Dealers keep asking us for a home elliptical trainer, and we have nothing to sell them. Their customers are adults up to 100 kg who want to work legs and arms without pounding their knees. Any of them may put all their weight on one pedal. The stride should be 400 mm or more. They also need something that stays still to hold on to, with a pulse reading there. Drag and steepness are both set from the console during the workout. The steepness has to change by at least 15 degrees and stay put if the power fails. Allow for a 200 N pull on any one handle.

It lives in a heated room and plugs into a grounded 120 V, 60 Hz wall socket through our standard detachable cord, the kind with an IEC C13 end. It can take up 2.1 m by 0.85 m of floor and weigh 90 kg at most, and one adult must be able to roll it aside. Think of half an hour a day, five days a week, for five years, with nothing to replace in that time. Somebody else should be able to watch television in the same room.

We plan on 20,000 a year, and I want the factory cost under 320 dollars. We are an ordinary fitness equipment maker. We can machine, paint, weld, press, laser-cut and bend in-house, and we have the usual suppliers for forgings, extrusions, castings, mouldings, rubber, plating, electronics and catalogue parts. Tell me what you'd build and where you think it's weak.

The designer's answer:

## What the user does to the machine

A 100 kg user weighs 981 N. I size for 1,110 N on one pedal, which leaves 13 % for a heavy step. The duty is 0.5 h × 5 × 52 × 5 = 650 h. At 50 strides a minute that is about 2 million crank turns, so welds and plastic running faces matter as much as strength.

## Getting an oval, and tilting it

The rear of each pedal leg circles on a crank pin, and its front rolls on a ramp. The pedal between them follows an oval. The cranks have a throw of 228.6, so the pin travels 457 mm fore and aft. The roller travels further.

| Choice | Taken | Alternative | Why it loses |
|---|---|---|---|
| Front of the leg | roller on a ramp | 900 mm hanging link | 15 degrees means moving its hanging point 2 × 900 × sin 7.5° = 235 mm under load |
| Steepness | tilt the ramp alone | tilt the whole base | 1,455 between stabilizers × sin 15° = 377 mm of lift, with the user aboard |
| Inertia | flywheel geared up 8:1 | same wheel on the crankshaft | stores 1/64 of the energy |
| Drag | magnets beside a moving metal band | friction pad | the pad wears and rubs audibly |
| Slow pivots | moulded acetal bushings | ball bearings | cost; nothing here turns faster than the crank |

The crank goes at the rear. The ramp, its actuator, the arms and the console then share the front, and the user steps on between the two.

The ramp swings from 10 to 30 degrees. A screw actuator pulls an axle 275 up the slope from the pivot, using 93 of its 95 mm stroke. At 30 degrees the roller presses with about 860 N, 650 up the ramp, and the actuator's lever is about 250: 860 × 650 / 250 = 2,240 N. The ramp's own 11 kg or so, centred about 300 ahead of the pivot, add 108 × 300 / 250 = 130 N. If the actuator gives way, the ramp drops under the user. One of 3,000 N would leave a factor of only 1.3 over these 2,370 N, so the actuator is rated at 6,000 N, which leaves 2.5.

## Keeping the drive narrow between the feet

The feet should be close together, so everything stacks outward from the middle plane:
- shields to 58
- crank discs from 64, which leaves 6 of running gap
- crank arms centred at 74
- pedal legs centred at 153 beside the cranks and at 122 under the feet.

A 305 pulley drives a 38 belt hub: 152.5 / 19 = 8. The iron flywheel is 270 across its aluminium band and weighs about 7 kg. An idler in a slot tensions the ribbed belt, which is quieter than a chain.

Six magnets sit on a hinged curved carrier, 1.5 from the band at the closest. A small geared motor winds a cable that swings them away, a spring returns them, and a stop bolt keeps them off the band.

The cranks fit on square tapers with a 2 degree flank. The load reverses, and any play there would hammer the joint. An M24 x 1.5 thread lets a standard puller take them off.

## Legs, rollers and arms

The leg is 38.1 square tube, wall 3. With the load at the pedal's middle the moment is 1,110 × 820 × 352 / 1,172 = 273 N m. On about 4,170 mm³ that is 66 MPa, well inside S235.

A crank pin that breaks loose drops the user, so the pins are 25.4 thick where they are welded into the arm, and 19.05 under the leg. I take 100 kg on the pedal's middle and the ramp at 30 degrees. At the outer weld's edge the weight gives 981 × 59.5 - 658 × 35 = 35 N m and the ramp's thrust 380 × 35 = 13 N m, together 38 N m. On 1,609 mm³ that is 24 MPa, or a range of 47 if the whole weight stays on for half a turn. Such a weld usually bears a range of about 63 for 2 million turns; a pin of 19.05 throughout would see 112. The weld's throat of 2.5 sees 2 × 48,000 / 19.05 / (80 × 2.5) = 25 MPa, against some 36. The crank arm's wall is 3, because 2.3 would be thinner than that throat.

The roller is acetal, 80 across, on two 608 bearings. Its tread is turned straight, so that it bears over its full width.

The same bolt carries a chromed tube that slides in a nylon sleeve inside the swinging arm, because the distance from roller to arm pivot changes through the stride. By my estimate the overlap never falls below about 150.

A 200 N pull at the top of the arm gives 200 × 534 / 1,398 = 76 MPa just above the joint of the two arm tubes. At full reach the sliding tube sees 126 N × 400 / 636 = 79 MPa. Both are S355.

The fixed handlebars run from the arm axle up to a socket under the console, so each is held at both ends.

## Making 20,000 a year under the cost aim

The cost aim settles three things: a frame of stock tube instead of castings, a moulded pulley instead of a turned one, and moulded bushings at the pivots.

| Pieces | Material | Process | What it asks of the shape |
|---|---|---|---|
| Beam, columns, post, stabilizers | S235 tube | saw, bend, drill in jigs, weld | stock sections, room for the torch |
| Legs, arms, handlebars | S235 or S355 tube | draw bending | generous radii, holes clear of bends |
| Forks, brackets, plates | S235 sheet | press dies | few thicknesses, rounded bends |
| Ramp deck and ribs | S355 | blank, fold, weld | one section with open bends |
| Crankshaft | 42CrMo4 | turn, mill, grind | a shoulder at each bearing |
| Flywheel | grey iron | sand-cast, turn | draft, fillets |
| Pulley | PA6-GF30 | mould, slides for the grooves | thin ribbed web, steel hub |
| Shields | flame-retardant ABS | mould | 3 wall, draft |
| Discs, other covers, console | ABS | mould | even wall, draft |
| Pedals, end caps, transport wheels | PP | mould | ribs in place of lumps |
| Pivot bushings, rollers | acetal | mould; rollers also turned | running play, lead-ins |

Bearing seats and squares are finished after welding, because the heat moves them. Bearings, belt, actuator, brake motor, 24 V supply, C14 inlet, magnets, fan, displays, warning label and fasteners are bought.

## Putting it together from the inside out

1. Weld and bore the crank column, then weld it to the beam. Weld the remaining frames, size their seats and coat them.
2. Fit stabilizers, feet, transport wheels, crankshaft and electrics.
3. Hang the belt on the flywheel's hub and swing the flywheel into its open slots.
4. Fit brake, pulley and idler, then shields, cranks and discs.
5. Fit the actuator, incline covers and ramp, then the post.
6. Fit legs, arms and handlebars. Plug in the console and screw it down.

## Against the brief

- **Full weight on one pedal: to be tested.** The leg has ample static reserve in bending, but its tapped pedal holes have to be worked out for fatigue. I estimate about 130 MPa in the ramp ribs. That returns every stride, and a weld may bear only half of it, so the rib welds must be calculated before release and the ribs deepened where they fall short. With a steel plate 60 wide under the pedal, the last 11 at its open edge would be PP alone. That is doubtful under a lasting load, and a foot could go down with it. So the plate is 70.5 wide and reaches out to that edge, and the pedal's skirt is cut short there to rest on it. The edge runs straight, so that it rests there in all three of the pedal's places. The whole 1,110 N at the edge puts 1,110 × 70.5 / 963 = 81 MPa in the plate. The leg's wall of 3 beside it could see up to 1,110 × 70.5 / 383 = 204 MPa, close to the yield of S235, so that joint needs a closer sum.
- **Stride of 400: met**, about 459 to 466 at the pedal's top face over the ramp's range.
- **15 degrees of steepness: met**, 20 degrees. Staying put without power is to be tested: the actuator is bought with a self-locking screw for it.
- **Drag and steepness set from the console: provided** as motors, boards and cables. The circuits and software aren't in the model yet, and the drag's range is to be tested.
- **200 N on a handle: strength to be tested, tipping missed.** The tubes stay at about 100 MPa or less. A sideways pull on a swinging arm can put up to 200 × 566 / 393 = 288 MPa in its 15.875 axle, if the handlebars give the axle no support. Normalised C45 yields at about 340, so their share has to be worked out. The pinched handlebar joints and the welds at the arms' pivots need the same test. Pulled sideways by somebody on the floor, the empty machine tips: 200 × 1.57 = 314 N m against 804 × 0.275 = 221 N m. The stabilizers and caps must reach at least 395 to each side, not 275.
- **Still handles with pulse reading: provided**; the reading itself is to be tested.
- **Floor space: met**, about 1,885 × 728 of the 2,100 × 850 allowed, with the ramp at its lowest, where it reaches furthest forward.
- **90 kg: met**, 82 kg.
- **Supply and cord: met**, 120 V with an earthed C14 inlet.
- **Rolled aside by one adult: to be tested.** The rear is lifted and the front runs on two wheels.
- **Five years without replacements: to be tested.** Roller contact is about 37 MPa, if the whole tread bears evenly, against some 60 allowable, and the crank pin welds see about three quarters of the range they usually bear. As a broken pin drops the user, the test must run them under load for the full 2 million turns.
- **Quiet: to be tested.**
- **320 dollars: not costed.** The parts list has to be priced at 20,000 a year before release. Stock tube, the moulded pulley and acetal bushings serve it.

Trade-offs I accept, except where marked open:
- There is no freewheel, so the user steps off only when the flywheel has stopped. Stepping off early can mean a fall, so a label on the console warns the user to wait until the pedals stand still; how long they run on has to be tested. Open: the label stops nothing, so the drive needs a freewheel unless the buyer, who is still to be asked, will do without.
- The 6,000 N actuator may cost more and lift more slowly than one of 3,000 N.
- The ramp's pivot axle has 0.35 of play. Open: the roller passes both sides of the lift axle, so the pivot's load reverses every stride and can knock. The pivot tube needs a closer bore.
- The bushings' 0.1 of interference is less than moulding scatter. Flanges and neighbours keep a loose one in place.
- The side-gated pulley may come out slightly oval.
- The lift tubes need a welding jig that holds their outer ends to 282.
- The in-line plugs hang on their cables, and the thin pulse leads bend tightly.
- The console's tapered pockets won't hold a bottle.
- Reaching the belt means pulling a crank.

design.py (build123d, millimetres) builds the pieces and their assembly, and ends with product, the parts list, where each made piece names the folder of its shop programs. Its other words: bodies: what moves as one, the first standing still; joins: how the copies of a body hold; joints: a tree, each at 0 in the pose drawn; stops: copies that meet at the end of a range; loops: pins that close a linkage; couples: gears, screws, belts and cables; springs: their two ends; cables: drawn only; order: each copy with the way it comes from, and how far; show: about six seconds of the product at work; carries: the load of its use; yearly: how many are made in a year; spec: the ratings, loads, sizes and flows of such a product. Part 1 of 4:

FILE: design.py
"""Rear-drive elliptical exerciser with a powered ramp. x runs forward, +y is the user's left."""
from collections import namedtuple
from functools import cache
from math import asin, atan2, cos, degrees, radians, sin, sqrt, tan

from build123d import *


RIGHT, LEFT = SIDES = (-1, 1)
UP = (Align.CENTER, Align.CENTER, Align.MIN)
Drill = namedtuple("Drill", "at along d depth tapped sink", defaults=[False, 0])
Clevis = namedtuple("Clevis", "gap width reach hole vent")


def polar(r, angle, centre=(0, 0)):
    return centre[0] + r * cos(radians(angle)), centre[1] + r * sin(radians(angle))


def laid(corners, way, origin=(0, 0)):
    """An outline of (along, to the left, corner radius), laid from the origin in that direction."""
    return [(*polar(left, way + 90, polar(along, way, origin)), r) for along, left, r in corners]


def rectangle(x0, x1, y0, y1, r=0):
    return [(x0, y0, r), (x1, y0, r), (x1, y1, r), (x0, y1, r)]


def square(side):
    return rectangle(-side / 2, side / 2, -side / 2, side / 2)


def crosswise(x, z, d, width):
    return Drill((x, -width / 2, z), (0, 1, 0), d, width)


def weld_hole(d):
    """A 64th of an inch over the tube or bar that is welded into it."""
    return d + 25.4 / 64


def tapped_sides(places, d, width):
    return [Drill((x, s * width / 2, z), (0, -s, 0), d, 12, True) for x, z in places for s in SIDES]


# Stock. Round tubes are (diameter, wall), box tubes (width, height, wall), outlines (x, y, corner radius).
THIN_SHEET, SHEET, PLATE, THICK_PLATE, HEAVY_PLATE, BEND_R = 1.9, 3.04, 3.42, 4.76, 6.35, 3.5
WALL, THIN_WALL, PILOT = 3, 2.5, 3.3  # mouldings, and the hole for a 4.2 tapping screw
BOSS_SEAT, HUB_SEAT, BUSHING_GRIP = (43.5, 19), (22.5, 17), 0.1  # seats (diameter, depth), sized after welding, and a bushing's interference
BUSHING_PLAY, BUSHING_LAND, SEAT_ROOM = 0.2, 3, 0.2  # across a bushing's bore and along its land, and behind a bearing's outer ring
M4_HOLE, M6_HOLE, M8_HOLE, HOOK_HOLE, PLATE_HOLE = 4.5, 6.6, 8.4, 5, 5
WELD_NUT_HOLE = {5: 7, 8: 10.5, 10: 12.5}  # DIN 929

# Base
BEAM, BEAM_Z, BEAM_SETBACK = (76.2, 50.8, 4), 80, 17
BEAM_TOP = BEAM_Z + BEAM[1] / 2
REAR_X, FRONT_X, STABILIZER_Z = 5, 1460, 60
BEAM_KNEE, BEAM_DIP, BEAM_R, BEAM_NOSE = 1235, 8.5, 200, 206  # the nose dips to keep 25 of finger room under the lift axle of the lowered ramp
BEAM_PATH = [(x, 0, z) for x, z in ((REAR_X + BEAM_SETBACK, 0), (BEAM_KNEE, 0), polar(BEAM_NOSE, -BEAM_DIP, (BEAM_KNEE, 0)))]
STABILIZER_HALF, STABILIZER_MITRE = 236, 25  # the tubes' undersides reach far into the caps
REAR_TUBE, FRONT_TUBE, REAR_COPE, FRONT_COPE = (88.9, 2.5), (76.2, 2.5), 95.2, 82.55
SADDLE_HALF, SADDLE_ARC, SADDLE_HOLE = 95, (-31, 137), 11
CARRIAGE_Y, CARRIAGE_TILT, CARRIAGE_SQUARE = 78, 39, 11  # for the necks of M10 carriage bolts
TUBE_DOWN = Vector(*polar(1, CARRIAGE_TILT - 90))
CAP_Y, CAP_BASE, CAP_R, CAP_LEAN, CAP_DOME, CAP_DOME_AT, CAP_NOTCH = 170, 59, 52, 14, (105, 140), (-35, -4), (28, 12)
CAP_PLAY, CAP_HOLE_DEPTH, REAR_CAP_RIB, FRONT_CAP_RIB = 0.6, 32, 42, 72  # the tube rests in holes through the cap's inner wall and a rib
CAP_TAB, TAB_HALF, TAB_T, FOOT_Y = 8, 15, 4, 240
TAB_UNDER = TAB_T + 0.05
WHEEL_CLEVIS, WHEEL_Y, WHEEL_DIP, WHEEL_D = Clevis(26, 30, 48, 10.4, 6), 114, 21, 56  # transport wheels

# Crank
CRANK, THROW, CRANK_POSE = (263, 354), 228.6, 100.5
CRANK_COLUMN, COLUMN_Y, COLUMN_TOP = (76.2, 38.1, 3), -10, 440
BEARING_TUBE, BEARING_SPAN = (53.975, 5.5), (-56, 35)
BEARING_6005, BEARING_6204, BEARING_6000, BEARING_608 = (25, 32, 47, 12), (20, 28.6, 47, 14), (10, 15.1, 26, 8), (8, 12.5, 22, 7)
CRANK_SEAT, FLY_SEAT, ROLLER_SEAT = ((d, b[3] + SEAT_ROOM) for d, b in ((46.98, BEARING_6005), (25.99, BEARING_6000), (21.92, BEARING_608)))  # press fits
JOURNAL = 25.01  # 6005 on k5
SHAFT_D, SHAFT_END, SQUARE, END_THREAD, RELIEF = 28.575, 82, 17.5, 22, (2, 0.3)
CRANK_HUB_D, CRANK_HUB_BORE, CRANK_HUB_SPAN, WASHER_SEAT = 31.75, 16, (61, 95), SHAFT_END + 2
TAPER, TAPER_START, TAPER_GRIP = 2, 64, 0.02  # the cranks' square tapers: degrees a flank, start, and the interference that a screw draws at 20 N m
TAPER_MOUTH = SQUARE - TAPER_GRIP - 2 * (WASHER_SEAT - TAPER_START) * tan(radians(TAPER))
EXTRACTOR, EXTRACTOR_PITCH = 24, 1.5  # the thread of a standard M24 x 1.5 crank puller
PULLEY_HUB_BORE, PULLEY_HUB_SQUARE, PULLEY_HUB_SPAN = 18, SQUARE + 0.05, (BEARING_SPAN[1], CRANK_HUB_SPAN[0] - 1.5)  # slides onto the parallel square
SET_SCREW, SET_SCREW_Y, SET_SCREW_ANGLES = (6, 8), 55, (0, 90)  # they press the square into a corner of the pulley's hub
CIRCLIP, CIRCLIP_GROOVE = (23.9, 29.9, 1.2), 1.3  # DIN 471 for a shaft of 25, outside the right bearing
SHOULDERS, SQUARE_ROOTS = (BEARING_SPAN[0] + BEARING_6005[3], BEARING_SPAN[1] - BEARING_6005[3]), (2 - CRANK_HUB_SPAN[0], BEARING_SPAN[1] - 0.3)
CRANK_ARM, CRANK_ARM_Y, CRANK_ARM_SPAN = (44.45, 19.05, 3), 74, (-200, 248)
CRANK_FACE = CRANK_ARM_Y + CRANK_ARM[1] / 2
PIN_D, PIN_SPAN, AXLE_CHAMFER = 19.05, (61, 181), 0.5
BEAD_ROOM = 4.5  # for the fillet weld round a crank pin, under its spacer
PIN_ROOT = (25.4, BEAD_ROOM - 0.6)  # a crank pin's thicker end, which is welded, and how far it stands out of the arm
PULLEY_R, PULLEY_RIM, PULLEY_WEB, PULLEY_WALL, PULLEY_TYRE, SENSOR = 152.5, (13, 30), (45, 23), 3.5, 4.5, polar(95, -45)
FLANGE_D, PULLEY_BOLTS = 98, [polar(38, 22.5 + 90 * k) for k in range(4)]

# Flywheel, belt and brake
FLY, FLY_R, FLY_RIM_R, FLY_RIM, FLY_WEB = (585, 280), 132, 103, (-25, 7), (-13, -5)
BAND_R, BAND_ARC, BAND_SCREWS = FLY_R + SHEET, (0.5, 359.5), range(5, 360, 50)  # the aluminium in which the eddy currents run
FLY_HUB_R, FLY_BELT_R, FLY_BORE_R, FLY_HALF, FLY_SHOULDER = 23, 19, 11, 28.5, 13
FLY_AXLE_D, FLY_AXLE_HALF, FLY_AXLE_CHAMFER, CHEEK_Y = 14.287, 43, 1, 30
BELT_Y, BELT_T, BELT_RIBS, RIB_PITCH, RIB_DEPTH, RIB_TIP, RIB_ANGLE = 21, 2, 6, 2.34, 2, 0.5, 40  # ISO 9982 section PJ
IDLER, IDLER_WAY, IDLER_TRAVEL = (-42.5, 40.5), 260, 23  # from the flywheel's axis; the slot takes belts of 1257 to 1296
IDLER_Y, STUB_D, STUB_HEAD = BELT_Y - BEARING_6204[3] / 2, 19.99, (25.4, 3)
TONGUE, TONGUE_SPAN = 12.7, (CHEEK_Y - 0.5, CHEEK_Y + 3)  # two flats on the stub run in the slot and keep it from turning
IDLER_SLOT = laid(rectangle(-IDLER_TRAVEL - STUB_D / 2, IDLER_TRAVEL + STUB_D / 2, -TONGUE / 2 - 0.15, TONGUE / 2 + 0.15, 2), IDLER_WAY, IDLER)
ADJUSTER_EYE, ADJUSTER_LENGTH, ADJUSTER_RISE, ADJUSTER_SEAT = (24, 3), 76, 3.2, 42  # an eye bolt draws the idler toward a bracket on the plate's edge
ADJUSTER_BRACKET = rectangle(-14, 14, -PLATE - ADJUSTER_RISE, 7, 2)
MAGNET_GAP, MAGNET_T, MAGNET_ANGLES = 1.5, 8, range(172, 226, 10)  # north and south face the band by turns
CARRIER_R, CARRIER_W, CARRIER_Y = BAND_R + MAGNET_GAP + MAGNET_T, FLY_RIM[1] - FLY_RIM[0], sum(FLY_RIM) / 2
CARRIER_ARC, CARRIER_STRAIGHT, CARRIER_TAIL, KNEE_R = (148, 230), 6, 44, 5.5
BRAKE_TUBE, BRAKE_SWING = (12.7, 2.2), 7.5
BRAKE_PIVOT = polar(CARRIER_R + THICK_PLATE + BRAKE_TUBE[0] / 2, 152)
KNEE_START = polar(CARRIER_STRAIGHT, CARRIER_ARC[1] + 90, polar(CARRIER_R + THICK_PLATE, CARRIER_ARC[1]))
KNEE = polar(KNEE_R, CARRIER_ARC[1], KNEE_START)
TAIL_X = FLY[0] + KNEE[0] + KNEE_R + THICK_PLATE
STOP_X, STOP_AT, SPRING_AT, CABLE_AT = 556, (-17, 124), (-3, 124), (-9, 144)
SPRING_D, SPRING_WIRE = 10, 1
SERVO_X, SERVO_Y, DRUM_R = 385, 14, 12
CHEEK_FOOT = BEAM_TOP - FLY[1]
AXLE_SLOT = laid([(20, -5.2, 2), (-5.2, -5.2, 5), (-5.2, 5.2, 5), (20, 5.2, 10)], 78.5)  # open upward, square to the belt's pull
CHEEK = [(-60, CHEEK_FOOT, 2), (55, CHEEK_FOOT, 2), (28, 18, 6), *AXLE_SLOT, (-14, 90, 12), (-154, 90, 14), (-154, 60, 14),
         *laid([(ADJUSTER_SEAT, -24, 10), (ADJUSTER_SEAT, 18, 3)], IDLER_WAY, IDLER)]
SPANNER_WINDOW = [(-40, -167, 4), (-15, -167, 4), (-15, -142, 4), (-40, -142, 4)]  # at the stop's nuts
BRAKE_BRACKET = [(-26, BEAM_TOP, 2), (10, BEAM_TOP, 2), (10, 138, 4), (-26, 138, 4)]

# Electrics in the base
INLET_X, INLET_AT, INLET_CUTOUT, EARTH_AT = 66, (10, 136), (27.4, 31.4), (-17, 136)  # snap-in IEC 60320 C14
INLET_BRACKET = [(-32, BEAM_TOP, 2), (32, BEAM_TOP, 2), (32, 162, 4), (-32, 162, 4)]
SUPPLY_X, SUPPLY_SIZE, SUPPLY_EARS, SERVO_EARS = 158, (99, 30, 82), 56, 37
CONTROL_BOARD, CONTROL_Z, CONTROL_HOLES, BOARD_T = (66, 100), 200, [(x, y) for x in (-27, 27) for y in (-44, 44)], 1.6
MOUNTING_SCREWS = [(x + s * ears, y) for x, y, ears in ((SERVO_X, SERVO_Y, SERVO_EARS), (SUPPLY_X, 0, SUPPLY_EARS)) for s in SIDES]
CONTROL_PLUGS = {"supply": (-26, 14), "harness": (0, -40), "actuator": (23, 26), "motor": (23, 2), "reed": (27, -16)}
CABLE_BEND, SIDE_PLUG_Z = 3.5, BOARD_T + 3  # a sheathed cable's radius in diameters, and the level at which it leaves an angled plug
REED_Z, WIRE_HOLE_X, WIRE_HOLE_D, COLUMN_HOLE_D, BOARD_SPACER = 270, 322, 16, 31.75, 4

# Side shields and crank discs, about the crank's axis
DRUM_RADIUS, DRUM_HALF, NOSE_HALF, SHIELD_FOOT = 274, 58, 48, 102 - CRANK[1]
NOSE = [(-205, SHIELD_FOOT, 5), (482, SHIELD_FOOT, 5), (482, 37, 35), (136, 236, 0), (-205, 0, 0)]
SHIELD_LIPS, LIP_DEPTH, LIP_SCREWS = [(-203, -135), (140, 478)], 18, [(x, SHIELD_FOOT - 10) for x in (-165, 170, 440)]
SHIELD_WELLS = [(385, 62), *(polar(235, a) for a in (70, 140, 200))]
COLUMN_SCREW, COLUMN_FACE = (0, 66), CRANK_COLUMN[1] / 2 - COLUMN_Y  # sets the shields upright on the crank column
DISC_R, DISC_FACE_R, DISC_LEVELS, DISC_SCREW_R = 262, 253, (64, 80, 87, 100), 157
DISC_RIBS = (-120, -40, 40, 120)  # they lie across the crank arm and keep the disc from rocking
SCALLOP, SCALLOP_R = (270, 483), 437

# Ramp: x up its slope from the pivot, z square to it
PIVOT, RAMP_POSE, RAMP_RANGE = (1120, 80), 15, (10, 30)
PIVOT_TUBE, PIVOT_TUBE_HALF = (25.4, 3), 51.5
BOSS, RAMP_TUBE_SPAN, BUSH_FLANGE, SPACER_LENGTH = (47.625, 2.3), (70, 167), 3, 19.4
TRACK_H, RIDGE_H, RIDGE_HALF, RIDGE_SLOPE, TRACK_EDGE, LIP, LIP_SLOPE = 7, 39, 55, 50, 163, 15, 55
RIDGE_FOOT = RIDGE_HALF + (RIDGE_H - TRACK_H) / tan(radians(RIDGE_SLOPE))
DECK_START, SLOT_END, SLOT_SETBACK, SLOT_BOW = 23.5, 412, 10, 14
DECK_END, DECK_CORNER, DECK_BOW, DECK_R = 718, 694, 14, 6
LIFT_TUBE, LIFT_TUBE_SPAN, LIFT_BORE, LIFT_AXLE_D = (22.225, 3), (12, 141), 16.5, 15.875
LIFT = (275, TRACK_H - SHEET - LIFT_TUBE[0] / 2)
DECK_UNDER, RAMP_RIB_X, RAMP_RIB_ASIDE, NOTCH_R = TRACK_H - SHEET, BOSS[0] / 2, 12, LIFT_TUBE[0] / 2 + 0.15  # two ribs under each track
RAMP_RIB = [(RAMP_RIB_X, DECK_UNDER, 0), (RAMP_RIB_X, -18, 4), (281, -35, 20), (331, -5.5, 63), (385, -37, 20), (520, -37, 100), (660, -10, 4), (660, DECK_UNDER, 0),
            (LIFT[0] + NOTCH_R, DECK_UNDER, 0), *((LIFT[0] - s * NOTCH_R, LIFT[1] - NOTCH_R, 11) for s in SIDES),
            (LIFT[0] - NOTCH_R, DECK_UNDER, 0)]  # arched to leave a finger room over the front stabilizer
CROSS_TUBE, CROSS_TUBE_X = (34.925, 3), 495  # ties the ribs against the twist from one foot
PIVOT_AXLE_HALF = RAMP_TUBE_SPAN[1] + BUSH_FLANGE + 0.5
LIFT_AXLE_HALF = LIFT_TUBE_SPAN[1] + 0.5  # greased; its washers seat on its ends, clear of the lift tubes, so that the actuator's eye stays free

# Pedal legs: x from the crank pin to the roller
LEG, LEG_LENGTH, TRACK_Y, LEG_START = (38.1, 38.1, 3), 1172, 122, 15.5
LEG_BOSS_SPAN, LEG_JOG, LEG_BEND_R = (106.6, 177.6), 31, 300
LEG_CLEVIS, SLIDER_CLEVIS = Clevis(38.6, 44, 51, 8.3, 6), Clevis(28, 34, 51, 12.5, 6)
LEG_PATH = [(LEG_START, LEG_JOG, 0), (440, LEG_JOG, 0), (595, 0, 0), (LEG_LENGTH - LEG_CLEVIS.reach, 0, 0)]
ROLLER_D, ROLLER_W, ROLLER_SPACER, COVER_D = 80, 24, (11.112, 1.4), 47
ROLLER_WEB, ROLLER_TREAD, ROLLER_FILLET = 3.5, 3.2, 2  # the tread is turned straight, so that it bears over its whole width
ROLLER_AXLE = (8, 50)  # the plain shank of an ISO 7379 shoulder screw
PEDAL_X, PEDAL_SCREW_X, PEDAL_STEP, PEDAL_LEVELS, PEDAL_FLOOR = 820, 130, 25, (10, 30, 50), 3.5
PEDAL_SINK, PEDAL_SLOT = 13.5, 1.4  # the heel's screw fixes the pedal; the toe's lies in a countersunk slot, so that the pedal can grow
TREAD_RIBS, TREAD_PITCH, TREAD_H = 25, 9, 1.5
PEDAL = [(-182, -41, 26), (178, -39, 26), (170, 90, 26), (-182, 90, 26)]
PEDAL_SETTINGS = [s * PEDAL_SCREW_X + k * PEDAL_STEP for s in SIDES for k in (-1, 0, 1)]  # tapped through both walls
PEDAL_PLATE, PEDAL_PLATE_TOP = [(-140, 0, 3), (115, 0, 3), (115, 70.5, 10), (-140, 70.5, 10)], 14  # bears the pedal out to its open side

# Post: z along it from the beam's top, x forward
POST_FOOT, POST_LEAN, POST, POST_START = (1171, BEAM_TOP), 15, (69.85, 50.8, 2.8), 455
FRONT_COLUMN, FRONT_COLUMN_TOP = (63.5, 44.45, 4), 580
GUSSET_KNEE = (BEAM_KNEE - POST_FOOT[0] + BEAM[1] / 2 * tan(radians(BEAM_DIP / 2)), 0)
GUSSET_TOE = polar(46, -BEAM_DIP, GUSSET_KNEE)
GUSSET = [(2, 0, 3), (*GUSSET_KNEE, BEAM_R + BEAM[1] / 2), (*GUSSET_TOE, 2.5), (GUSSET_TOE[0], 3, 4),
          *laid([(170, -24, 4), (170, -2, 4)], 90 - POST_LEAN)]  # one on each side of the column's foot
POST_SIDE_SCREW, POST_REAR_SCREW = (-10, 472), 535
LIFT_CLEVIS, LIFT_CLEVIS_AT, COLUMN_WIRE_AT = Clevis(29, 40, 36, 10.3, 6), 411, 250
AXLE_AT, AXLE_D, AXLE_HALF, AXLE_TUBE, AXLE_TUBE_HALF, AXLE_SCREW_Y = 937, 15.875, 205, (25.4, 1.6), 31, 186
COVER_BAND_HALF, COVER_PANEL_HALF, COVER_LOBE_HALF, COVER_SCREWS = 55, 50, 44, [(-12, 432), (-12, 40)]
COVER_BAND = [(-35, -9, 6), (50, 14, 6), (50, 452, 8), (-35, 452, 8)]
COVER_PANEL = [(36, 12, 0), (119, 36, 6), (119, 438, 55), (36, 438, 0)]
COVER_LOBE = [(36, 155, 0), (108, 155, 0), (142, 207, 10), (206, 224, 8), (143, 448, 62), (36, 448, 0)]

# Arms: z up the arm from the axle, y outward
ARM_TUBE, ARM_SPAN, ARM_HUB_SPAN, SLEEVE_SCREW_Z = (38.1, 1.4), (-500, 28), (35.4, 157), -45
COLLAR, COLLAR_SPAN = (34.925, 3), (-20, 32)  # welded round the upper arm at both ends; the hub passes through both and through the arm tube
SLEEVE, SLIDER, SLIDER_TOP = (34.9, 4.5), (25.4, 1.5), 555  # the slider is wiped with PTFE lubricant
SLIDER_NOSE = (2.5, 0.7)  # a shallow cone (length, depth) keeps the tube's end from scraping the sleeve
HANDLE_TUBE, UPPER_ARM, ARM_BENDS = (28.575, 2), (28.575, 3), (60, 160)
ARM_PATH = [(0, 0, COLLAR_SPAN[0] - 4), (0, 0, 90), (-62, 123, 198), (42, 123, 566)]
GRIP_D, GRIP_LENGTH, AXLE_COVER_R, AXLE_CAP_END = 37, 170, 31, 162
SMALL_FLANGE, SMALL_FLANGE_D, LEAD_IN = 2, 28, 1.5

# Console: x up its face, z square to it
CONSOLE, CONSOLE_SLOPE, CONSOLE_SEAM, CONSOLE_BACK, CONSOLE_FACE = (1456, 1318), 35, -16, -40, 5
WINGS = [(-16, 60, 0), (-4, 181, 9), (105, 201, 400), (195, 212, 9), (213, 107, 400), (216, 30, 0)]
CENTRE = [(-77, 0, 700), (-70, 88, 9), (0, 99, 300), (216, 104, 9), (222, 0, 900)]
POCKET, POCKET_R, POCKET_DEPTH = [(113, 110), (197, 112), (184, 196), (113, 187)], 6, 66
WING_PANEL = [(-2, 103, 2), (5, 170, 2), (92, 184, 2), (92, 105, 2), (62, 105, 2), (62, 126, 2), (38, 126, 2), (38, 104, 2)]
LEDGE_X, LEDGE_SIZE, KEYPAD_X, KEYPAD = 52, (15, 242, 34), 17, (48, 170)
WINDOW_X, WINDOW, WINDOW_PITCH, GRILLE_X, GRILLE_PITCH, FAN, FAN_PITCH = 77, (24, 42), 52, 158, 7, (92, 25), 82.5
LENS, LENS_T = rectangle(WINDOW_X - 16, WINDOW_X + 17, -84, 84, 2), 0.75  # clear film over the three windows
WARNING_AT, WARNING = (48, 148, -1), (76, 38, 0.2)  # a label in the left wing's sunk panel
CONSOLE_BOARD, CONSOLE_BOARD_X, BOARD_LEVEL, FAN_LEVEL = (104, 180), 52, -10, -8
CONSOLE_BOARD_HOLES = [(x, y) for x in (-46, 46) for y in (-84, 84)]
SHELL_SCREWS = [(x, s * y) for x, y in ((-48, 64), (196, 78), (24, 156)) for s in SIDES]
PLATE_SCREWS = [(x, s * 40) for x in (-44, 70) for s in SIDES]
CONSOLE_PLATE, PLATE_WIRE_X = [(-56, -50, 6), (124, -50, 6), (124, 50, 6), (-56, 50, 6)], 9

CONSOLE_PLUGS = {"harness": (-42, 0), "keypad": (-12, 45), "fan": (-42, -32), "pulse": (-45, -62)}  # all enter from the rear
PLATE_WIRE_D, PULSE_WIRE_D, PULSE_LEAD_AT = 30, 13, 30
PULSE_SLOT = (32, 19)  # in the console's back, under the plate; it passes the pulse plugs
SPRUE_X, SPRUE_ROOM = 40, 10  # the stub of the console bottom's sprue stands in a hole of the plate, inside the post
LEAD_LOOP = [(-16, 39, -19), (-48, 39, -19), (-48, 0, BOARD_LEVEL - BOARD_T + SIDE_PLUG_Z)]  # the console's lead turns round inside the chin
HARNESS_PLUG, PULSE_PLUG = (11, 16, 25), (5, 6, 22)  # in-line pairs, where post, console and handlebars come apart
TOP_TUBE, TOP_TUBE_HALF, TOP_BOLTS = (34.925, 3), 98, (62, 85)  # a close socket; its bolts, at 12 N m, pinch it onto the handlebars
TOP_TUBE_AT = (101, CONSOLE_BACK - THICK_PLATE - TOP_TUBE[0] / 2)
HANDLEBAR_R, HANDLEBAR_START, HANDLEBAR_BUSH, PULSE_AT, PULSE = 80, 162.4, (24.2, 4), 303, (38, 125)


def frame(at, turn=0):
    """A place in the side view, turned clockwise as seen from the right."""
    return Pos(at[0], 0, at[1]) * Rot(0, turn, 0)


def out(side, y=0):
    """So far to that side, with z pointing outward."""
    return Pos(0, side * y, 0) * Rot(-90 * side, 0, 0)


def spot(place, *at):
    return tuple((place * Pos(*at)).position)

def lean(low, high):
    return degrees(atan2(high[0] - low[0], high[1] - low[1]))


def roller_on_track(pin):
    x, _, z = spot(ramp.inverse(), pin[0], 0, pin[1])
    h = TRACK_H + ROLLER_D / 2
    return spot(ramp, x + sqrt(LEG_LENGTH ** 2 - (z - h) ** 2), 0, h)[::2]


# Where the moving parts stand
post, ramp, console = frame(POST_FOOT, POST_LEAN), frame(PIVOT, -RAMP_POSE), frame(CONSOLE, -CONSOLE_SLOPE)
rear, front = frame((REAR_X, STABILIZER_Z)), frame((FRONT_X, STABILIZER_Z)) * Rot(0, 0, 180)
AXLE, LIFT_EYE = spot(post, 0, 0, AXLE_AT)[::2], spot(ramp, LIFT[0], 0, LIFT[1])[::2]
LIFT_TOP = spot(post, FRONT_COLUMN[0] / 2 + LIFT_CLEVIS.reach, 0, LIFT_CLEVIS_AT)[::2]
crank = {RIGHT: frame(CRANK, CRANK_POSE), LEFT: frame(CRANK, CRANK_POSE + 180)}
PIN = {s: spot(crank[s], THROW, 0, 0)[::2] for s in SIDES}
ROLLER = {s: roller_on_track(PIN[s]) for s in SIDES}
leg = {s: frame(PIN[s], lean(PIN[s], ROLLER[s]) - 90) for s in SIDES}
arm = {s: frame(AXLE, lean(ROLLER[s], AXLE)) for s in SIDES}
slider = {s: Pos(0, s * TRACK_Y, 0) * frame(ROLLER[s], lean(ROLLER[s], AXLE)) for s in SIDES}
top_tube, console_board = console * frame(TOP_TUBE_AT), console * Pos(CONSOLE_BOARD_X, 0, BOARD_LEVEL - BOARD_T)
control_board = frame((CRANK[0], CONTROL_Z)) * out(RIGHT, COLUMN_FACE + BOARD_SPACER)
harness_plugs = [post * Pos(14, 6, POST_REAR_SCREW + 10), console * Pos(PLATE_WIRE_X, 0, CONSOLE_BACK - HARNESS_PLUG[2] - 1)]
pulse_plugs = {s: console * Pos(TOP_TUBE_AT[0] - 14, s * 4, CONSOLE_BACK + 10) * Rot(0, -90, 0) for s in SIDES}
actuator, actuator_rod = (frame(at, lean(LIFT_EYE, LIFT_TOP)) for at in (LIFT_TOP, LIFT_EYE))
TOP_AT = spot(frame(AXLE).inverse() * top_tube, 0, 0, 0)[::2]
HANDLEBAR_PATH = [(0, HANDLEBAR_START, 0), (0, 322, 0), (-346, 368, 260), (TOP_AT[0], 287, TOP_AT[1]), (TOP_AT[0], 30, TOP_AT[1])]
PLATE_FACE = Plane(post.inverse() * console * Pos(0, 0, CONSOLE_BACK - THICK_PLATE))
POST_END = PLATE_FACE.origin.dot(PLATE_FACE.z_dir) / PLATE_FACE.z_dir.Z


def handed(path, side):
    return [(x, side * y, z) for x, y, z in path]


def pulse_place(side):
    a, b = map(Vector, handed(HANDLEBAR_PATH, side)[2:4])
    way = (b - a).normalized()
    return Location(Plane(a + way * PULSE_AT, x_dir=way, z_dir=Vector(0, 0, 1) - way * way.Z))


# Drilled holes
BEAM_HOLES = [crosswise(REAR_X, STABILIZER_Z - BEAM_Z, REAR_COPE, BEAM[0]),
              crosswise(FRONT_X, STABILIZER_Z - BEAM_Z, FRONT_COPE, BEAM[0]),
              crosswise(PIVOT[0], PIVOT[1] - BEAM_Z, weld_hole(PIVOT_TUBE[0]), BEAM[0]),
              *tapped_sides([(CRANK[0] + x, CRANK[1] + z - BEAM_Z) for x, z in LIP_SCREWS], 4, BEAM[0]),
              *(Drill((x, 0, BEAM[1] / 2), (0, 0, -1), d, 10) for x, d in ((WIRE_HOLE_X, WIRE_HOLE_D), (POST_FOOT[0], COLUMN_HOLE_D))),
              *(Drill((x, y, BEAM[1] / 2), (0, 0, -1), 4, 10, True) for x, y in MOUNTING_SCREWS)]
CRANK_COLUMN_HOLES = [crosswise(0, CRANK[1], weld_hole(BEARING_TUBE[0]), CRANK_COLUMN[1]),
                      *(Drill((x, -CRANK_COLUMN[1] / 2, CONTROL_Z + z), (0, 1, 0), 3, 10, True) for x, z in CONTROL_HOLES),
                      Drill((COLUMN_SCREW[0], -CRANK_COLUMN[1] / 2, CRANK[1] + COLUMN_SCREW[1]), (0, 1, 0), 4, 10, True),
                      Drill((CRANK_COLUMN[0] / 2, 0, REED_Z), (-1, 0, 0), 3, 10, True)]
FRONT_COLUMN_HOLES = [*tapped_sides(COVER_SCREWS, 4, FRONT_COLUMN[1]), crosswise(*POST_SIDE_SCREW, WELD_NUT_HOLE[10], FRONT_COLUMN[1]),
                      Drill((-FRONT_COLUMN[0] / 2, 0, POST_REAR_SCREW), (1, 0, 0), WELD_NUT_HOLE[10], 12),
                      Drill((FRONT_COLUMN[0] / 2, 0, COLUMN_WIRE_AT), (-1, 0, 0), WIRE_HOLE_D, 12)]
POST_HOLES = [crosswise(0, AXLE_AT, weld_hole(AXLE_TUBE[0]), POST[1]), crosswise(*POST_SIDE_SCREW, 11, POST[1]),
              Drill((-POST[0] / 2, 0, POST_REAR_SCREW), (1, 0, 0), 11, 10)]
CRANK_ARM_HOLES = [*(Drill((x, 0, CRANK_ARM[1] / 2), (0, 0, -1), weld_hole(d), CRANK_ARM[1]) for x, d in ((0, CRANK_HUB_D), (THROW, PIN_ROOT[0]))),
                   *(Drill((s * DISC_SCREW_R, 0, CRANK_ARM[1] / 2), (0, 0, -1), WELD_NUT_HOLE[5], 8) for s in SIDES)]
EXTRACTOR_HOLE = Drill((0, 0, CRANK_HUB_SPAN[1]), (0, 0, -1), EXTRACTOR, CRANK_HUB_SPAN[1] - WASHER_SEAT, True)
PULLEY_HUB_HOLES = [Drill((*polar(CRANK_HUB_D / 2, a), SET_SCREW_Y), (*polar(-1, a), 0), *SET_SCREW, True) for a in SET_SCREW_ANGLES]
LEG_HOLES = [Drill((0, LEG_JOG - LEG[0] / 2, 0), (0, 1, 0), weld_hole(BOSS[0]), LEG[0]),
             *(Drill((PEDAL_X + x, 0, LEG[1] / 2), (0, 0, -1), 6, LEG[1], True) for x in PEDAL_SETTINGS)]
BAND_HOLES = [Drill((*polar(BAND_R, a), 0), (*polar(-1, a), 0), 3.5, SHEET + 1, sink=6.9) for a in BAND_SCREWS]
RIM_HOLES = [Drill((*polar(FLY_R, a), CARRIER_Y), (*polar(-1, a), 0), 3, 9, True) for a in BAND_SCREWS]
RAMP_TUBE_HOLES = [Drill((0, 0, RAMP_TUBE_SPAN[1]), (0, 0, -1), BOSS_SEAT[0], RAMP_TUBE_SPAN[1] - RAMP_TUBE_SPAN[0])]  # both seats, from the outer end
LIFT_TUBE_HOLES = [Drill((0, 0, LIFT_TUBE_SPAN[1]), (0, 0, -1), LIFT_BORE, LIFT_TUBE_SPAN[1] - LIFT_TUBE_SPAN[0])]
HUB_HOLE = crosswise(0, 0, weld_hole(AXLE_TUBE[0]), ARM_TUBE[0])
ARM_TUBE_HOLES = [HUB_HOLE, Drill((-ARM_TUBE[0] / 2, 0, SLEEVE_SCREW_Z), (1, 0, 0), PILOT, 8)]
SLEEVE_HOLES = [Drill((-SLEEVE[0] / 2, 0, SLEEVE_SCREW_Z), (1, 0, 0), PILOT, 10)]
TOP_TUBE_HOLES = [*(Drill((-TOP_TUBE[0] / 2, 0, s * y), (1, 0, 0), 8.5, TOP_TUBE[0]) for s in SIDES for y in TOP_BOLTS),
                  Drill((0, -TOP_TUBE[0] / 2, 0), (0, 1, 0), PULSE_WIRE_D + 3, 10)]
AXLE_HOLES = [Drill((AXLE_D / 2, 0, s * AXLE_SCREW_Y), (-1, 0, 0), 8, AXLE_D, True) for s in SIDES]
HANDLEBAR_BUSH_HOLES = [Drill((HANDLEBAR_BUSH[0] / 2, 0, AXLE_SCREW_Y), (-1, 0, 0), 8.5, HANDLEBAR_BUSH[0])]


def carriage_holes(d):
    return [Drill((-d / 2, 0, s * CARRIAGE_Y), (1, 0, 0), CARRIAGE_SQUARE, d) for s in SIDES]


def stabilizer_holes(d, feet):
    under = [(CAP_Y - CAP_TAB, 4, True), *([(FOOT_Y, WELD_NUT_HOLE[8], False)] if feet else [])]
    return carriage_holes(d) + [Drill(tuple(TUBE_DOWN * d / 2 + Vector(0, 0, s * y)), tuple(-TUBE_DOWN), size, 10, tapped) for y, size, tapped in under for s in SIDES]


def seat_holes(span, seat):
    return [Drill((0, 0, z), (0, 0, -s), *seat) for s, z in zip(SIDES, span)]


def handlebar_holes(side):
    d, slope, grip = HANDLE_TUBE[0], Vector(cos(radians(CONSOLE_SLOPE)), 0, sin(radians(CONSOLE_SLOPE))), Plane(pulse_place(side))
    return [Drill((d / 2, side * AXLE_SCREW_Y, 0), (-1, 0, 0), 8.5, 8),
            *(Drill(tuple(Vector(TOP_AT[0], side * y, TOP_AT[1]) - slope * d / 2), tuple(slope), 8.5, d) for y in TOP_BOLTS),
            *(Drill(tuple(grip.from_local_coords((x, 0, d / 2))), tuple(-grip.z_dir), 9, d) for x in (0, PULSE_LEAD_AT))]


# Features that many pieces share

def drill(holes):
    for hole in holes:
        with Locations(Plane(hole.at, z_dir=hole.along)):
            Cylinder(hole.d / 2, hole.depth, align=UP, mode=Mode.SUBTRACT)
            if hole.sink:
                Cone(hole.sink / 2, 0, hole.sink / 2, align=UP, mode=Mode.SUBTRACT)


def pierce(places, d, mode=Mode.SUBTRACT):
    with Locations(*places):
        Cylinder(d / 2, 400, mode=mode)


def outline(corners, inset=0):
    with BuildSketch() as sketch:
        Polygon(*(c[:2] for c in corners), align=None)
        for x, y, r in corners:
            if r:
                fillet(sketch.vertices().sort_by_distance((x, y, 0))[0], r)
        if inset:
            offset(amount=-inset, kind=Kind.INTERSECTION)
    face = sketch.face()
    return face if face.normal_at().Z > 0 else -face


def both_sides(half):
    return half + [(x, -y, r) for x, y, r in half[::-1] if y]


def block(corners, z0, z1, taper=0, inset=0, mode=Mode.ADD):
    """An outline raised or sunk from z0 to z1; it narrows on the way by its taper."""
    base = Plane((0, 0, z0), z_dir=(0, 0, z1 - z0))
    with BuildPart() as prism:
        extrude(Pos(0, 0, z0) * outline(corners, inset), abs(z1 - z0), dir=base.z_dir)
        if taper:
            draft(prism.faces().filter_by(Plane.XY, reverse=True), base, taper)
    add(prism, mode=mode)


def turned(*points, mode=Mode.ADD):
    """A section of (radius, z) or (radius, z, corner radius) revolved about z."""
    revolve(Plane.XZ * outline([(*p, 0)[:3] for p in points]), Axis.Z, mode=mode)


def peg(places, d, z0, z1, draft=0.6, mode=Mode.ADD):
    """A round boss or hole, d across at z0, which widens toward z1."""
    r = d / 2 + abs(z1 - z0) * tan(radians(draft))
    with Locations(*((x, y, min(z0, z1)) for x, y in places)):
        Cone(*((d / 2, r) if z1 > z0 else (r, d / 2)), abs(z1 - z0), align=UP, mode=mode)


def box_section(size):
    w, h, wall = size
    with BuildSketch() as sketch:
        RectangleRounded(w, h, 2 * wall)
        RectangleRounded(w - 2 * wall, h - 2 * wall, wall, mode=Mode.SUBTRACT)
    return sketch.face()


def box_tube(size, start, end, plane=Plane.XY):
    extrude(plane.offset(start) * box_section(size), end - start)


def tube(size, start, end, holes=()):
    d, wall = size
    with BuildPart() as piece:
        with BuildSketch(Plane.XY.offset(start)):
            Circle(d / 2)
            Circle(d / 2 - wall, mode=Mode.SUBTRACT)
        extrude(amount=end - start)
        drill(holes)
    return piece.part


def bored_tube(size, span, seat):
    return tube(size, *span, seat_holes(span, seat))


def centre_line(corners, radii):
    with BuildLine() as path:
        here = Vector(corners[0])
        for corner, after, r in zip(map(Vector, corners[1:]), map(Vector, corners[2:]), radii):
            way, on = (corner - here).normalized(), (after - corner).normalized()
            setback = r * tan(radians(way.get_angle(on) / 2))
            Line(here, corner - way * setback)
            here = corner + on * setback
            TangentArc(corner - way * setback, here, tangent=way)
        Line(here, corners[-1])
    return path.wire()


def bent_tube(size, corners, radii, holes):
    path = centre_line(corners, radii)
    with BuildPart() as piece:
        with BuildSketch(Plane(corners[0], z_dir=Vector(corners[1]) - Vector(corners[0]))):
            Circle(size[0] / 2)
            Circle(size[0] / 2 - size[1], mode=Mode.SUBTRACT)
        sweep(path=path)
        drill(holes)
    return piece.part


def bent_box_tube(size, corners, radii, holes):
    path = centre_line(corners, radii)
    with BuildPart() as piece:
        sweep(Pos(corners[0]) * (Plane.YZ * box_section(size)), path)
        drill(holes)
    return piece.part


def clevis(size):
    """A U of sheet standing on its back, with a pin hole through both round-ended cheeks."""
    half, top = size.gap / 2, size.reach + size.width / 2
    with BuildPart() as piece:
        with BuildSketch(Plane.YZ):
            add(outline([(-half - SHEET, top, 0), (-half - SHEET, 0, BEND_R + SHEET), (half + SHEET, 0, BEND_R + SHEET), (half + SHEET, top, 0),
                         (half, top, 0), (half, SHEET, BEND_R), (-half, SHEET, BEND_R), (-half, top, 0)]))
        extrude(amount=size.width / 2, both=True)
        with BuildSketch(Plane.XZ):
            SlotCenterToCenter(2 * size.reach, size.width, rotation=90)
        extrude(amount=size.gap, both=True, mode=Mode.INTERSECT)
        drill([crosswise(0, size.reach, size.hole, 2 * size.gap)])
        pierce([(0, 0)], size.vent)
    return piece.part


def other_hand(piece, side):
    return piece if side == RIGHT else mirror(piece, Plane.XZ)


# Frame

def make_beam():
    return bent_box_tube(BEAM, BEAM_PATH, [BEAM_R], BEAM_HOLES)


def saddle(d):
    with BuildPart() as piece:
        with BuildSketch(Plane.XZ.rotated((0, 0, SADDLE_ARC[0]))), Locations((d / 2 + SHEET / 2, 0)):
            Rectangle(SHEET, 2 * SADDLE_HALF)
        revolve(axis=Axis.Z, revolution_arc=SADDLE_ARC[1] - SADDLE_ARC[0])
        drill(Drill((0, 0, s * CARRIAGE_Y), (1, 0, 0), SADDLE_HOLE, d) for s in SIDES)
    return piece.part


def make_rear_saddle():
    return saddle(REAR_TUBE[0])


def make_front_saddle():
    return saddle(FRONT_TUBE[0])


def make_crank_column():
    with BuildPart() as piece:
        box_tube(CRANK_COLUMN, BEAM_TOP, COLUMN_TOP)
        drill(CRANK_COLUMN_HOLES)
    return piece.part


def make_bearing_tube():
    return bored_tube(BEARING_TUBE, BEARING_SPAN, CRANK_SEAT)


def make_front_column():
    with BuildPart() as piece:
        box_tube(FRONT_COLUMN, -20, FRONT_COLUMN_TOP)
        split(bisect_by=Plane.XY.rotated((0, -POST_LEAN, 0)))
        drill(FRONT_COLUMN_HOLES)
    return piece.part


def make_column_gusset():
    with BuildPart() as piece:
        block(GUSSET, 0, THICK_PLATE)
    return piece.part


def make_pivot_tube():
    return tube(PIVOT_TUBE, -PIVOT_TUBE_HALF, PIVOT_TUBE_HALF)


def make_flywheel_plate():
    with BuildPart() as piece:
        block(CHEEK, 0, PLATE)
        block(SPANNER_WINDOW, 0, PLATE, mode=Mode.SUBTRACT)
        pierce([BRAKE_PIVOT], M8_HOLE)
        block(IDLER_SLOT, 0, PLATE, mode=Mode.SUBTRACT)
    return piece.part


def make_adjuster_bracket():
    with BuildPart() as piece:
        block(ADJUSTER_BRACKET, 0, SHEET)
        pierce([(0, 0)], M6_HOLE)
    return piece.part


def make_brake_bracket():
    with BuildPart() as piece:
        block(BRAKE_BRACKET, 0, SHEET)
        pierce([STOP_AT], M6_HOLE)
        pierce([SPRING_AT], HOOK_HOLE)
    return piece.part


def inlet_window():
    (y, z), (w, h) = INLET_AT, INLET_CUTOUT
    return rectangle(y - w / 2, y + w / 2, z - h / 2, z + h / 2, 1.5)


def make_inlet_bracket():
    with BuildPart() as piece:
        block(INLET_BRACKET, 0, THIN_SHEET)
        block(inlet_window(), 0, THIN_SHEET, mode=Mode.SUBTRACT)
        pierce([EARTH_AT], M4_HOLE)
    return piece.part


def make_lift_bracket():
    return clevis(LIFT_CLEVIS)


# Stabilizers

def stabilizer(size, feet):
    with BuildPart() as piece:
        add(tube(size, -STABILIZER_HALF - size[0], STABILIZER_HALF + size[0], stabilizer_holes(size[0], feet)))
        for s in SIDES:
            split(bisect_by=Plane((0, 0, s * STABILIZER_HALF), z_dir=TUBE_DOWN * tan(radians(STABILIZER_MITRE)) - Vector(0, 0, s)))
        with Locations((0, 0, -CARRIAGE_Y), (0, 0, CARRIAGE_Y)):
            Box(2 * size[0], CARRIAGE_SQUARE, CARRIAGE_SQUARE, mode=Mode.SUBTRACT)
    return piece.part


def make_rear_stabilizer():
    return stabilizer(REAR_TUBE, True)

def make_front_stabilizer():
    return stabilizer(FRONT_TUBE, False)


def make_wheel_bracket():
    return clevis(WHEEL_CLEVIS)


def behind_cap(inset):
    """What lies on the machine's side of a cap's leaning inner face."""
    with BuildPart() as room, Locations(Pos(0, inset, 0) * Rot(-CAP_LEAN, 0, 0)):
        Box(130, 100, 260, align=(Align.CENTER, Align.MAX, Align.CENTER))
    return room.part

@cache
def cap_body(inset):
    """An arch between a leaning inner face and a shallow dome."""
    with BuildPart() as body:
        with BuildSketch(Plane.XZ):
            with BuildLine():
                crown = CenterArc((0, STABILIZER_Z), CAP_R - inset, 6, 168)
                Polyline(crown @ 1, (inset - CAP_BASE, 0), (CAP_BASE - inset, 0), crown @ 0)
            make_face()
        extrude(amount=CAP_DOME[1], dir=(0, 1, 0))
        with BuildSketch(Plane((0, *CAP_DOME_AT))):
            Ellipse(CAP_DOME[0] - inset, CAP_DOME[1] - inset)
            split(bisect_by=Plane.XZ)
        revolve(axis=Axis((0, *CAP_DOME_AT), (1, 0, 0)), mode=Mode.INTERSECT)
        add(behind_cap(inset), mode=Mode.SUBTRACT)
    return body.part


def cap_bore(d, depth):
    return Drill((0, 0, STABILIZER_Z + CAP_PLAY / 2), (0, 1, 0), d + CAP_PLAY, depth)


def cap_notch():
    half, height = CAP_NOTCH
    return Solid.extrude(Plane.XZ.offset(-70) * outline([(-half, -2, 0), (half, -2, 0), (half - 1.2, height, 0), (1.2 - half, height, 0)]), (0, 60, 0))


def cap_moulding(d, rib_y):
    under = STABILIZER_Z - d / 2 - TAB_UNDER
    with BuildPart() as rib:  # stands on the floor under the tube's end
        block(rectangle(-CAP_BASE - 2, CAP_BASE + 2, rib_y - 2.1, rib_y + 2.1), STABILIZER_Z + CAP_R, 0, 0.55)
        add(cap_body(WALL / 2), mode=Mode.INTERSECT)
        drill([cap_bore(d, CAP_DOME[1])])
    with BuildPart() as piece:
        add(cap_body(0))
        extrude(Plane.XZ.offset(-CAP_TAB) * outline(rectangle(-TAB_HALF, TAB_HALF, under, under + TAB_T)), 3 * CAP_TAB, taper=0.6)
        add(cap_body(WALL), mode=Mode.SUBTRACT)
        drill([cap_bore(d, CAP_HOLE_DEPTH)])
        add(rib)
    return piece.part


def cap_holes(d):
    return [Drill((0, -CAP_TAB, STABILIZER_Z - d / 2 - TAB_UNDER), (0, 0, 1), M4_HOLE, TAB_T + 1)]


def end_cap(d, rib_y, notch):
    with BuildPart() as piece:
        add(cap_moulding(d, rib_y))
        if notch:
            add(cap_notch(), mode=Mode.SUBTRACT)
        drill(cap_holes(d))
    return piece.part


def make_rear_cap():
    return end_cap(REAR_TUBE[0], REAR_CAP_RIB, True)


def make_front_cap():
    return end_cap(FRONT_TUBE[0], FRONT_CAP_RIB, False)


def wheel(d, bore, web=WALL, tread=WALL, corner=1, crown=0.2):
    """Tread, web and hub; bore is the hub's inside from its middle to its face."""
    r, half, hub = d / 2, ROLLER_W / 2, bore[-1][0] + WALL
    side = [*bore, (hub, half), (hub + 0.3, web / 2, 1), (r - tread - 0.2, web / 2, corner), (r - tread, half), (r - crown, half, 2)]
    with BuildPart() as piece:
        turned(*side, (r, 0), *((p[0], -p[1], *p[2:]) for p in side[::-1] if p[1]))
    return piece.part


def make_transport_wheel():
    return wheel(WHEEL_D, [(5.15, 0), (5.3, ROLLER_W / 2)])


# Drive

def make_crankshaft():
    journal, (width, depth) = JOURNAL / 2, RELIEF
    ends = [[(SHAFT_D / 2, z), (journal - depth, z), (journal - depth, z + s * width), (journal, z + s * width), (journal, root), (0, root)]
            for s, z, root in zip(SIDES, SHOULDERS, SQUARE_ROOTS)]
    with BuildPart() as piece:
        turned(*ends[1], *ends[0][::-1])
        turned(*rectangle(CIRCLIP[0] / 2, SHAFT_D, BEARING_SPAN[0] - CIRCLIP_GROOVE, BEARING_SPAN[0]), mode=Mode.SUBTRACT)
        for s, root in zip(SIDES, SQUARE_ROOTS):
            block(square(SQUARE), root, s * TAPER_START)
            block(square(SQUARE), s * TAPER_START, s * SHAFT_END, TAPER)
        drill(Drill((0, 0, s * SHAFT_END), (0, 0, -s), 8, END_THREAD) for s in SIDES)
    return piece.part


RIB_FLANK = RIB_TIP / 2 + RIB_DEPTH * tan(radians(RIB_ANGLE / 2))
BELT_GROOVES = [BELT_Y + (k - (BELT_RIBS - 1) / 2) * RIB_PITCH for k in range(BELT_RIBS)]


def belt_grooves(r):
    for z in BELT_GROOVES:
        turned(*((r, z + s * RIB_FLANK) for s in SIDES), *((r - RIB_DEPTH, z - s * RIB_TIP / 2) for s in SIDES), mode=Mode.SUBTRACT)


def make_pulley():
    (low, high), (inner, outer), bore, flat, rim = PULLEY_RIM, PULLEY_WEB, CRANK_HUB_D / 2 + 0.15, FLANGE_D / 2, PULLEY_R - PULLEY_TYRE
    with BuildPart() as under:
        turned((30, low), (rim + 1, low), (rim + 1, outer - 1), (flat, inner - 1), (30, inner - 1))
    with BuildPart() as ribs:
        for angle in range(0, 360, 45):
            extrude(Pos(0, 0, inner) * Rot(0, 0, angle) * outline(rectangle(34, rim + 2, -1.5, 1.5)), low + 1 - inner, taper=0.6)
        peg([SENSOR], 14.5, low + 1, inner)
        add(under, mode=Mode.INTERSECT)
    with BuildPart() as piece:
        turned((bore, inner - PULLEY_WALL), (flat, inner - PULLEY_WALL), (rim - 0.2, outer - PULLEY_WALL), (rim, low), (PULLEY_R, low), (PULLEY_R, high),
               (rim, high), (rim - 0.2, outer), (flat, inner), (bore, inner))
        add(ribs)
        belt_grooves(PULLEY_R)
        peg([SENSOR], 10.3, low + 1, low + 18.5, -0.5, Mode.SUBTRACT)
        pierce(PULLEY_BOLTS, M6_HOLE)
    return piece.part


def make_pulley_flange():
    with BuildPart() as piece:
        Cylinder(FLANGE_D / 2, THICK_PLATE, align=UP)
        pierce([(0, 0)], weld_hole(CRANK_HUB_D))
        pierce(PULLEY_BOLTS, M6_HOLE)
    return piece.part


def make_pulley_hub():
    with BuildPart() as piece:
        add(tube((CRANK_HUB_D, (CRANK_HUB_D - PULLEY_HUB_BORE) / 2), *PULLEY_HUB_SPAN, PULLEY_HUB_HOLES))
        block(square(PULLEY_HUB_SQUARE), *PULLEY_HUB_SPAN, mode=Mode.SUBTRACT)
    return piece.part


def make_crank_arm():
    with BuildPart() as piece:
        box_tube(CRANK_ARM, *CRANK_ARM_SPAN, Plane.YZ)
        drill(CRANK_ARM_HOLES)
    return piece.part


def make_crank_hub():
    with BuildPart() as piece:
        add(tube((CRANK_HUB_D, (CRANK_HUB_D - CRANK_HUB_BORE) / 2), *CRANK_HUB_SPAN, [EXTRACTOR_HOLE]))
        block(square(TAPER_MOUTH), WASHER_SEAT, CRANK_HUB_SPAN[0], -TAPER, mode=Mode.SUBTRACT)
    return piece.part


def axle(d, start, end, holes):
    with BuildPart() as piece:
        with Locations((0, 0, start)):
            Cylinder(d / 2, end - start, align=UP)
        chamfer(piece.edges().filter_by(GeomType.CIRCLE), AXLE_CHAMFER)
        drill(holes)
    return piece.part


def make_crank_pin():
    (start, end), root, r, c = PIN_SPAN, PIN_ROOT[0] / 2, PIN_D / 2, AXLE_CHAMFER
    step = CRANK_FACE + PIN_ROOT[1]
    with BuildPart() as piece:
        turned((0, start), (root - c, start), (root, start + c), (root, step), (r, step, 1), (r, end - c), (r - c, end), (0, end))
        drill([Drill((0, 0, end), (0, 0, -1), 8, END_THREAD)])
    return piece.part


def flywheel_section():
    """From the bore on the right, out round the rim, to the bore on the left; cast faces have draft."""
    (r0, r1), (w0, w1) = FLY_RIM, FLY_WEB
    return [(FLY_HUB_R - 1, -FLY_HALF), (FLY_HUB_R, w0, 4), (FLY_RIM_R, w0, 4), (FLY_RIM_R + 1, r0), (FLY_R, r0),
            (FLY_R, r1), (FLY_RIM_R + 1, r1), (FLY_RIM_R, w1, 4), (FLY_HUB_R, w1, 4), (FLY_HUB_R - 1, FLY_SHOULDER), (FLY_BELT_R, FLY_SHOULDER), (FLY_BELT_R, FLY_HALF)]


def make_flywheel():
    seat, depth = FLY_SEAT[0] / 2, FLY_HALF - FLY_SEAT[1]
    with BuildPart() as piece:
        turned(*flywheel_section(), (seat, FLY_HALF), (seat, depth), (FLY_BORE_R, depth), (FLY_BORE_R, -depth), (seat, -depth), (seat, -FLY_HALF))
        belt_grooves(FLY_BELT_R)
        drill(RIM_HOLES)
    return piece.part


def make_brake_band():
    with BuildPart() as piece:
        with BuildSketch(Plane.XZ.rotated((0, 0, BAND_ARC[0]))), Locations((FLY_R + SHEET / 2, 0)):
            Rectangle(SHEET, CARRIER_W)
        revolve(axis=Axis.Z, revolution_arc=BAND_ARC[1] - BAND_ARC[0])
        drill(BAND_HOLES)
    return piece.part


def make_idler_stub():
    """Tapped M8 right through; its head draws the bearing's inner ring against the shim and the plate."""
    head_r, back, (root, end) = STUB_HEAD[0] / 2, IDLER_Y - STUB_HEAD[1], TONGUE_SPAN
    with BuildPart() as piece:
        turned((4, back), (head_r, back), (head_r, IDLER_Y), (STUB_D / 2, IDLER_Y), (STUB_D / 2, end - AXLE_CHAMFER), (STUB_D / 2 - AXLE_CHAMFER, end), (4, end))
        for s in SIDES:
            block(rectangle(-STUB_D, STUB_D, s * TONGUE / 2, s * STUB_D), root, end, mode=Mode.SUBTRACT)
    return piece.part


def make_flywheel_axle():
    r, shoulder = BEARING_6000[0] / 2, FLY_HALF - BEARING_6000[3]
    half = [(FLY_AXLE_D / 2, shoulder), (r, shoulder), (r, FLY_AXLE_HALF - FLY_AXLE_CHAMFER), (r - FLY_AXLE_CHAMFER, FLY_AXLE_HALF), (0, FLY_AXLE_HALF)]
    with BuildPart() as piece:
        turned(*half, *((x, -z) for x, z in half[::-1]))
    return piece.part


def make_belt():  # its ribs are left off
    wheels = [(Vector(CRANK) - Vector(FLY), PULLEY_R), (Vector(0, 0), FLY_BELT_R), (Vector(IDLER), -BEARING_6204[2] / 2 - BELT_T)]
    with BuildPart() as piece:
        with BuildSketch():
            for grow, mode in ((BELT_T, Mode.ADD), (0, Mode.SUBTRACT)):
                with BuildLine():
                    strands = []
                    for (a, ra), (b, rb) in zip(wheels, wheels[1:] + wheels[:1]):
                        way = degrees(atan2((b - a).Y, (b - a).X) + asin((ra - rb) / (b - a).length))
                        strands.append(Line(polar(ra + grow, way - 90, tuple(a)), polar(rb + grow, way - 90, tuple(b))))
                    for before, after in zip(strands, strands[1:] + strands[:1]):
                        TangentArc(before @ 1, after @ 0, tangent=before % 1)
                make_face(mode=mode)
        extrude(amount=BELT_RIBS * RIB_PITCH / 2, both=True)
    return piece.part


def make_brake_carrier():
    with BuildPart() as piece:
        with BuildSketch():
            with BuildLine():
                arc = CenterArc((0, 0), CARRIER_R + THICK_PLATE / 2, CARRIER_ARC[0], CARRIER_ARC[1] - CARRIER_ARC[0])
                straight = PolarLine(arc @ 1, CARRIER_STRAIGHT, CARRIER_ARC[1] + 90)
                knee = JernArc(straight @ 1, straight % 1, KNEE_R + THICK_PLATE / 2, 180 - CARRIER_ARC[1])
                PolarLine(knee @ 1, CARRIER_TAIL, -90)
            trace(line_width=THICK_PLATE)
        extrude(amount=CARRIER_W / 2, both=True)
        drill(Drill((TAIL_X - FLY[0], z - FLY[1], CARRIER_Y - y), (-1, 0, 0), HOOK_HOLE, THICK_PLATE) for y, z in (SPRING_AT, CABLE_AT))
    return piece.part


def make_brake_tube():
    return tube(BRAKE_TUBE, 0.5 - CHEEK_Y, CHEEK_Y - 0.5)


def make_brake_spring():
    return tube((SPRING_D, SPRING_WIRE), 0, STOP_X - TAIL_X)


def board(size, holes):
    with BuildPart() as piece:
        block(rectangle(-size[0] / 2, size[0] / 2, -size[1] / 2, size[1] / 2), 0, BOARD_T)
        pierce(holes, 3.2)
    return piece.part
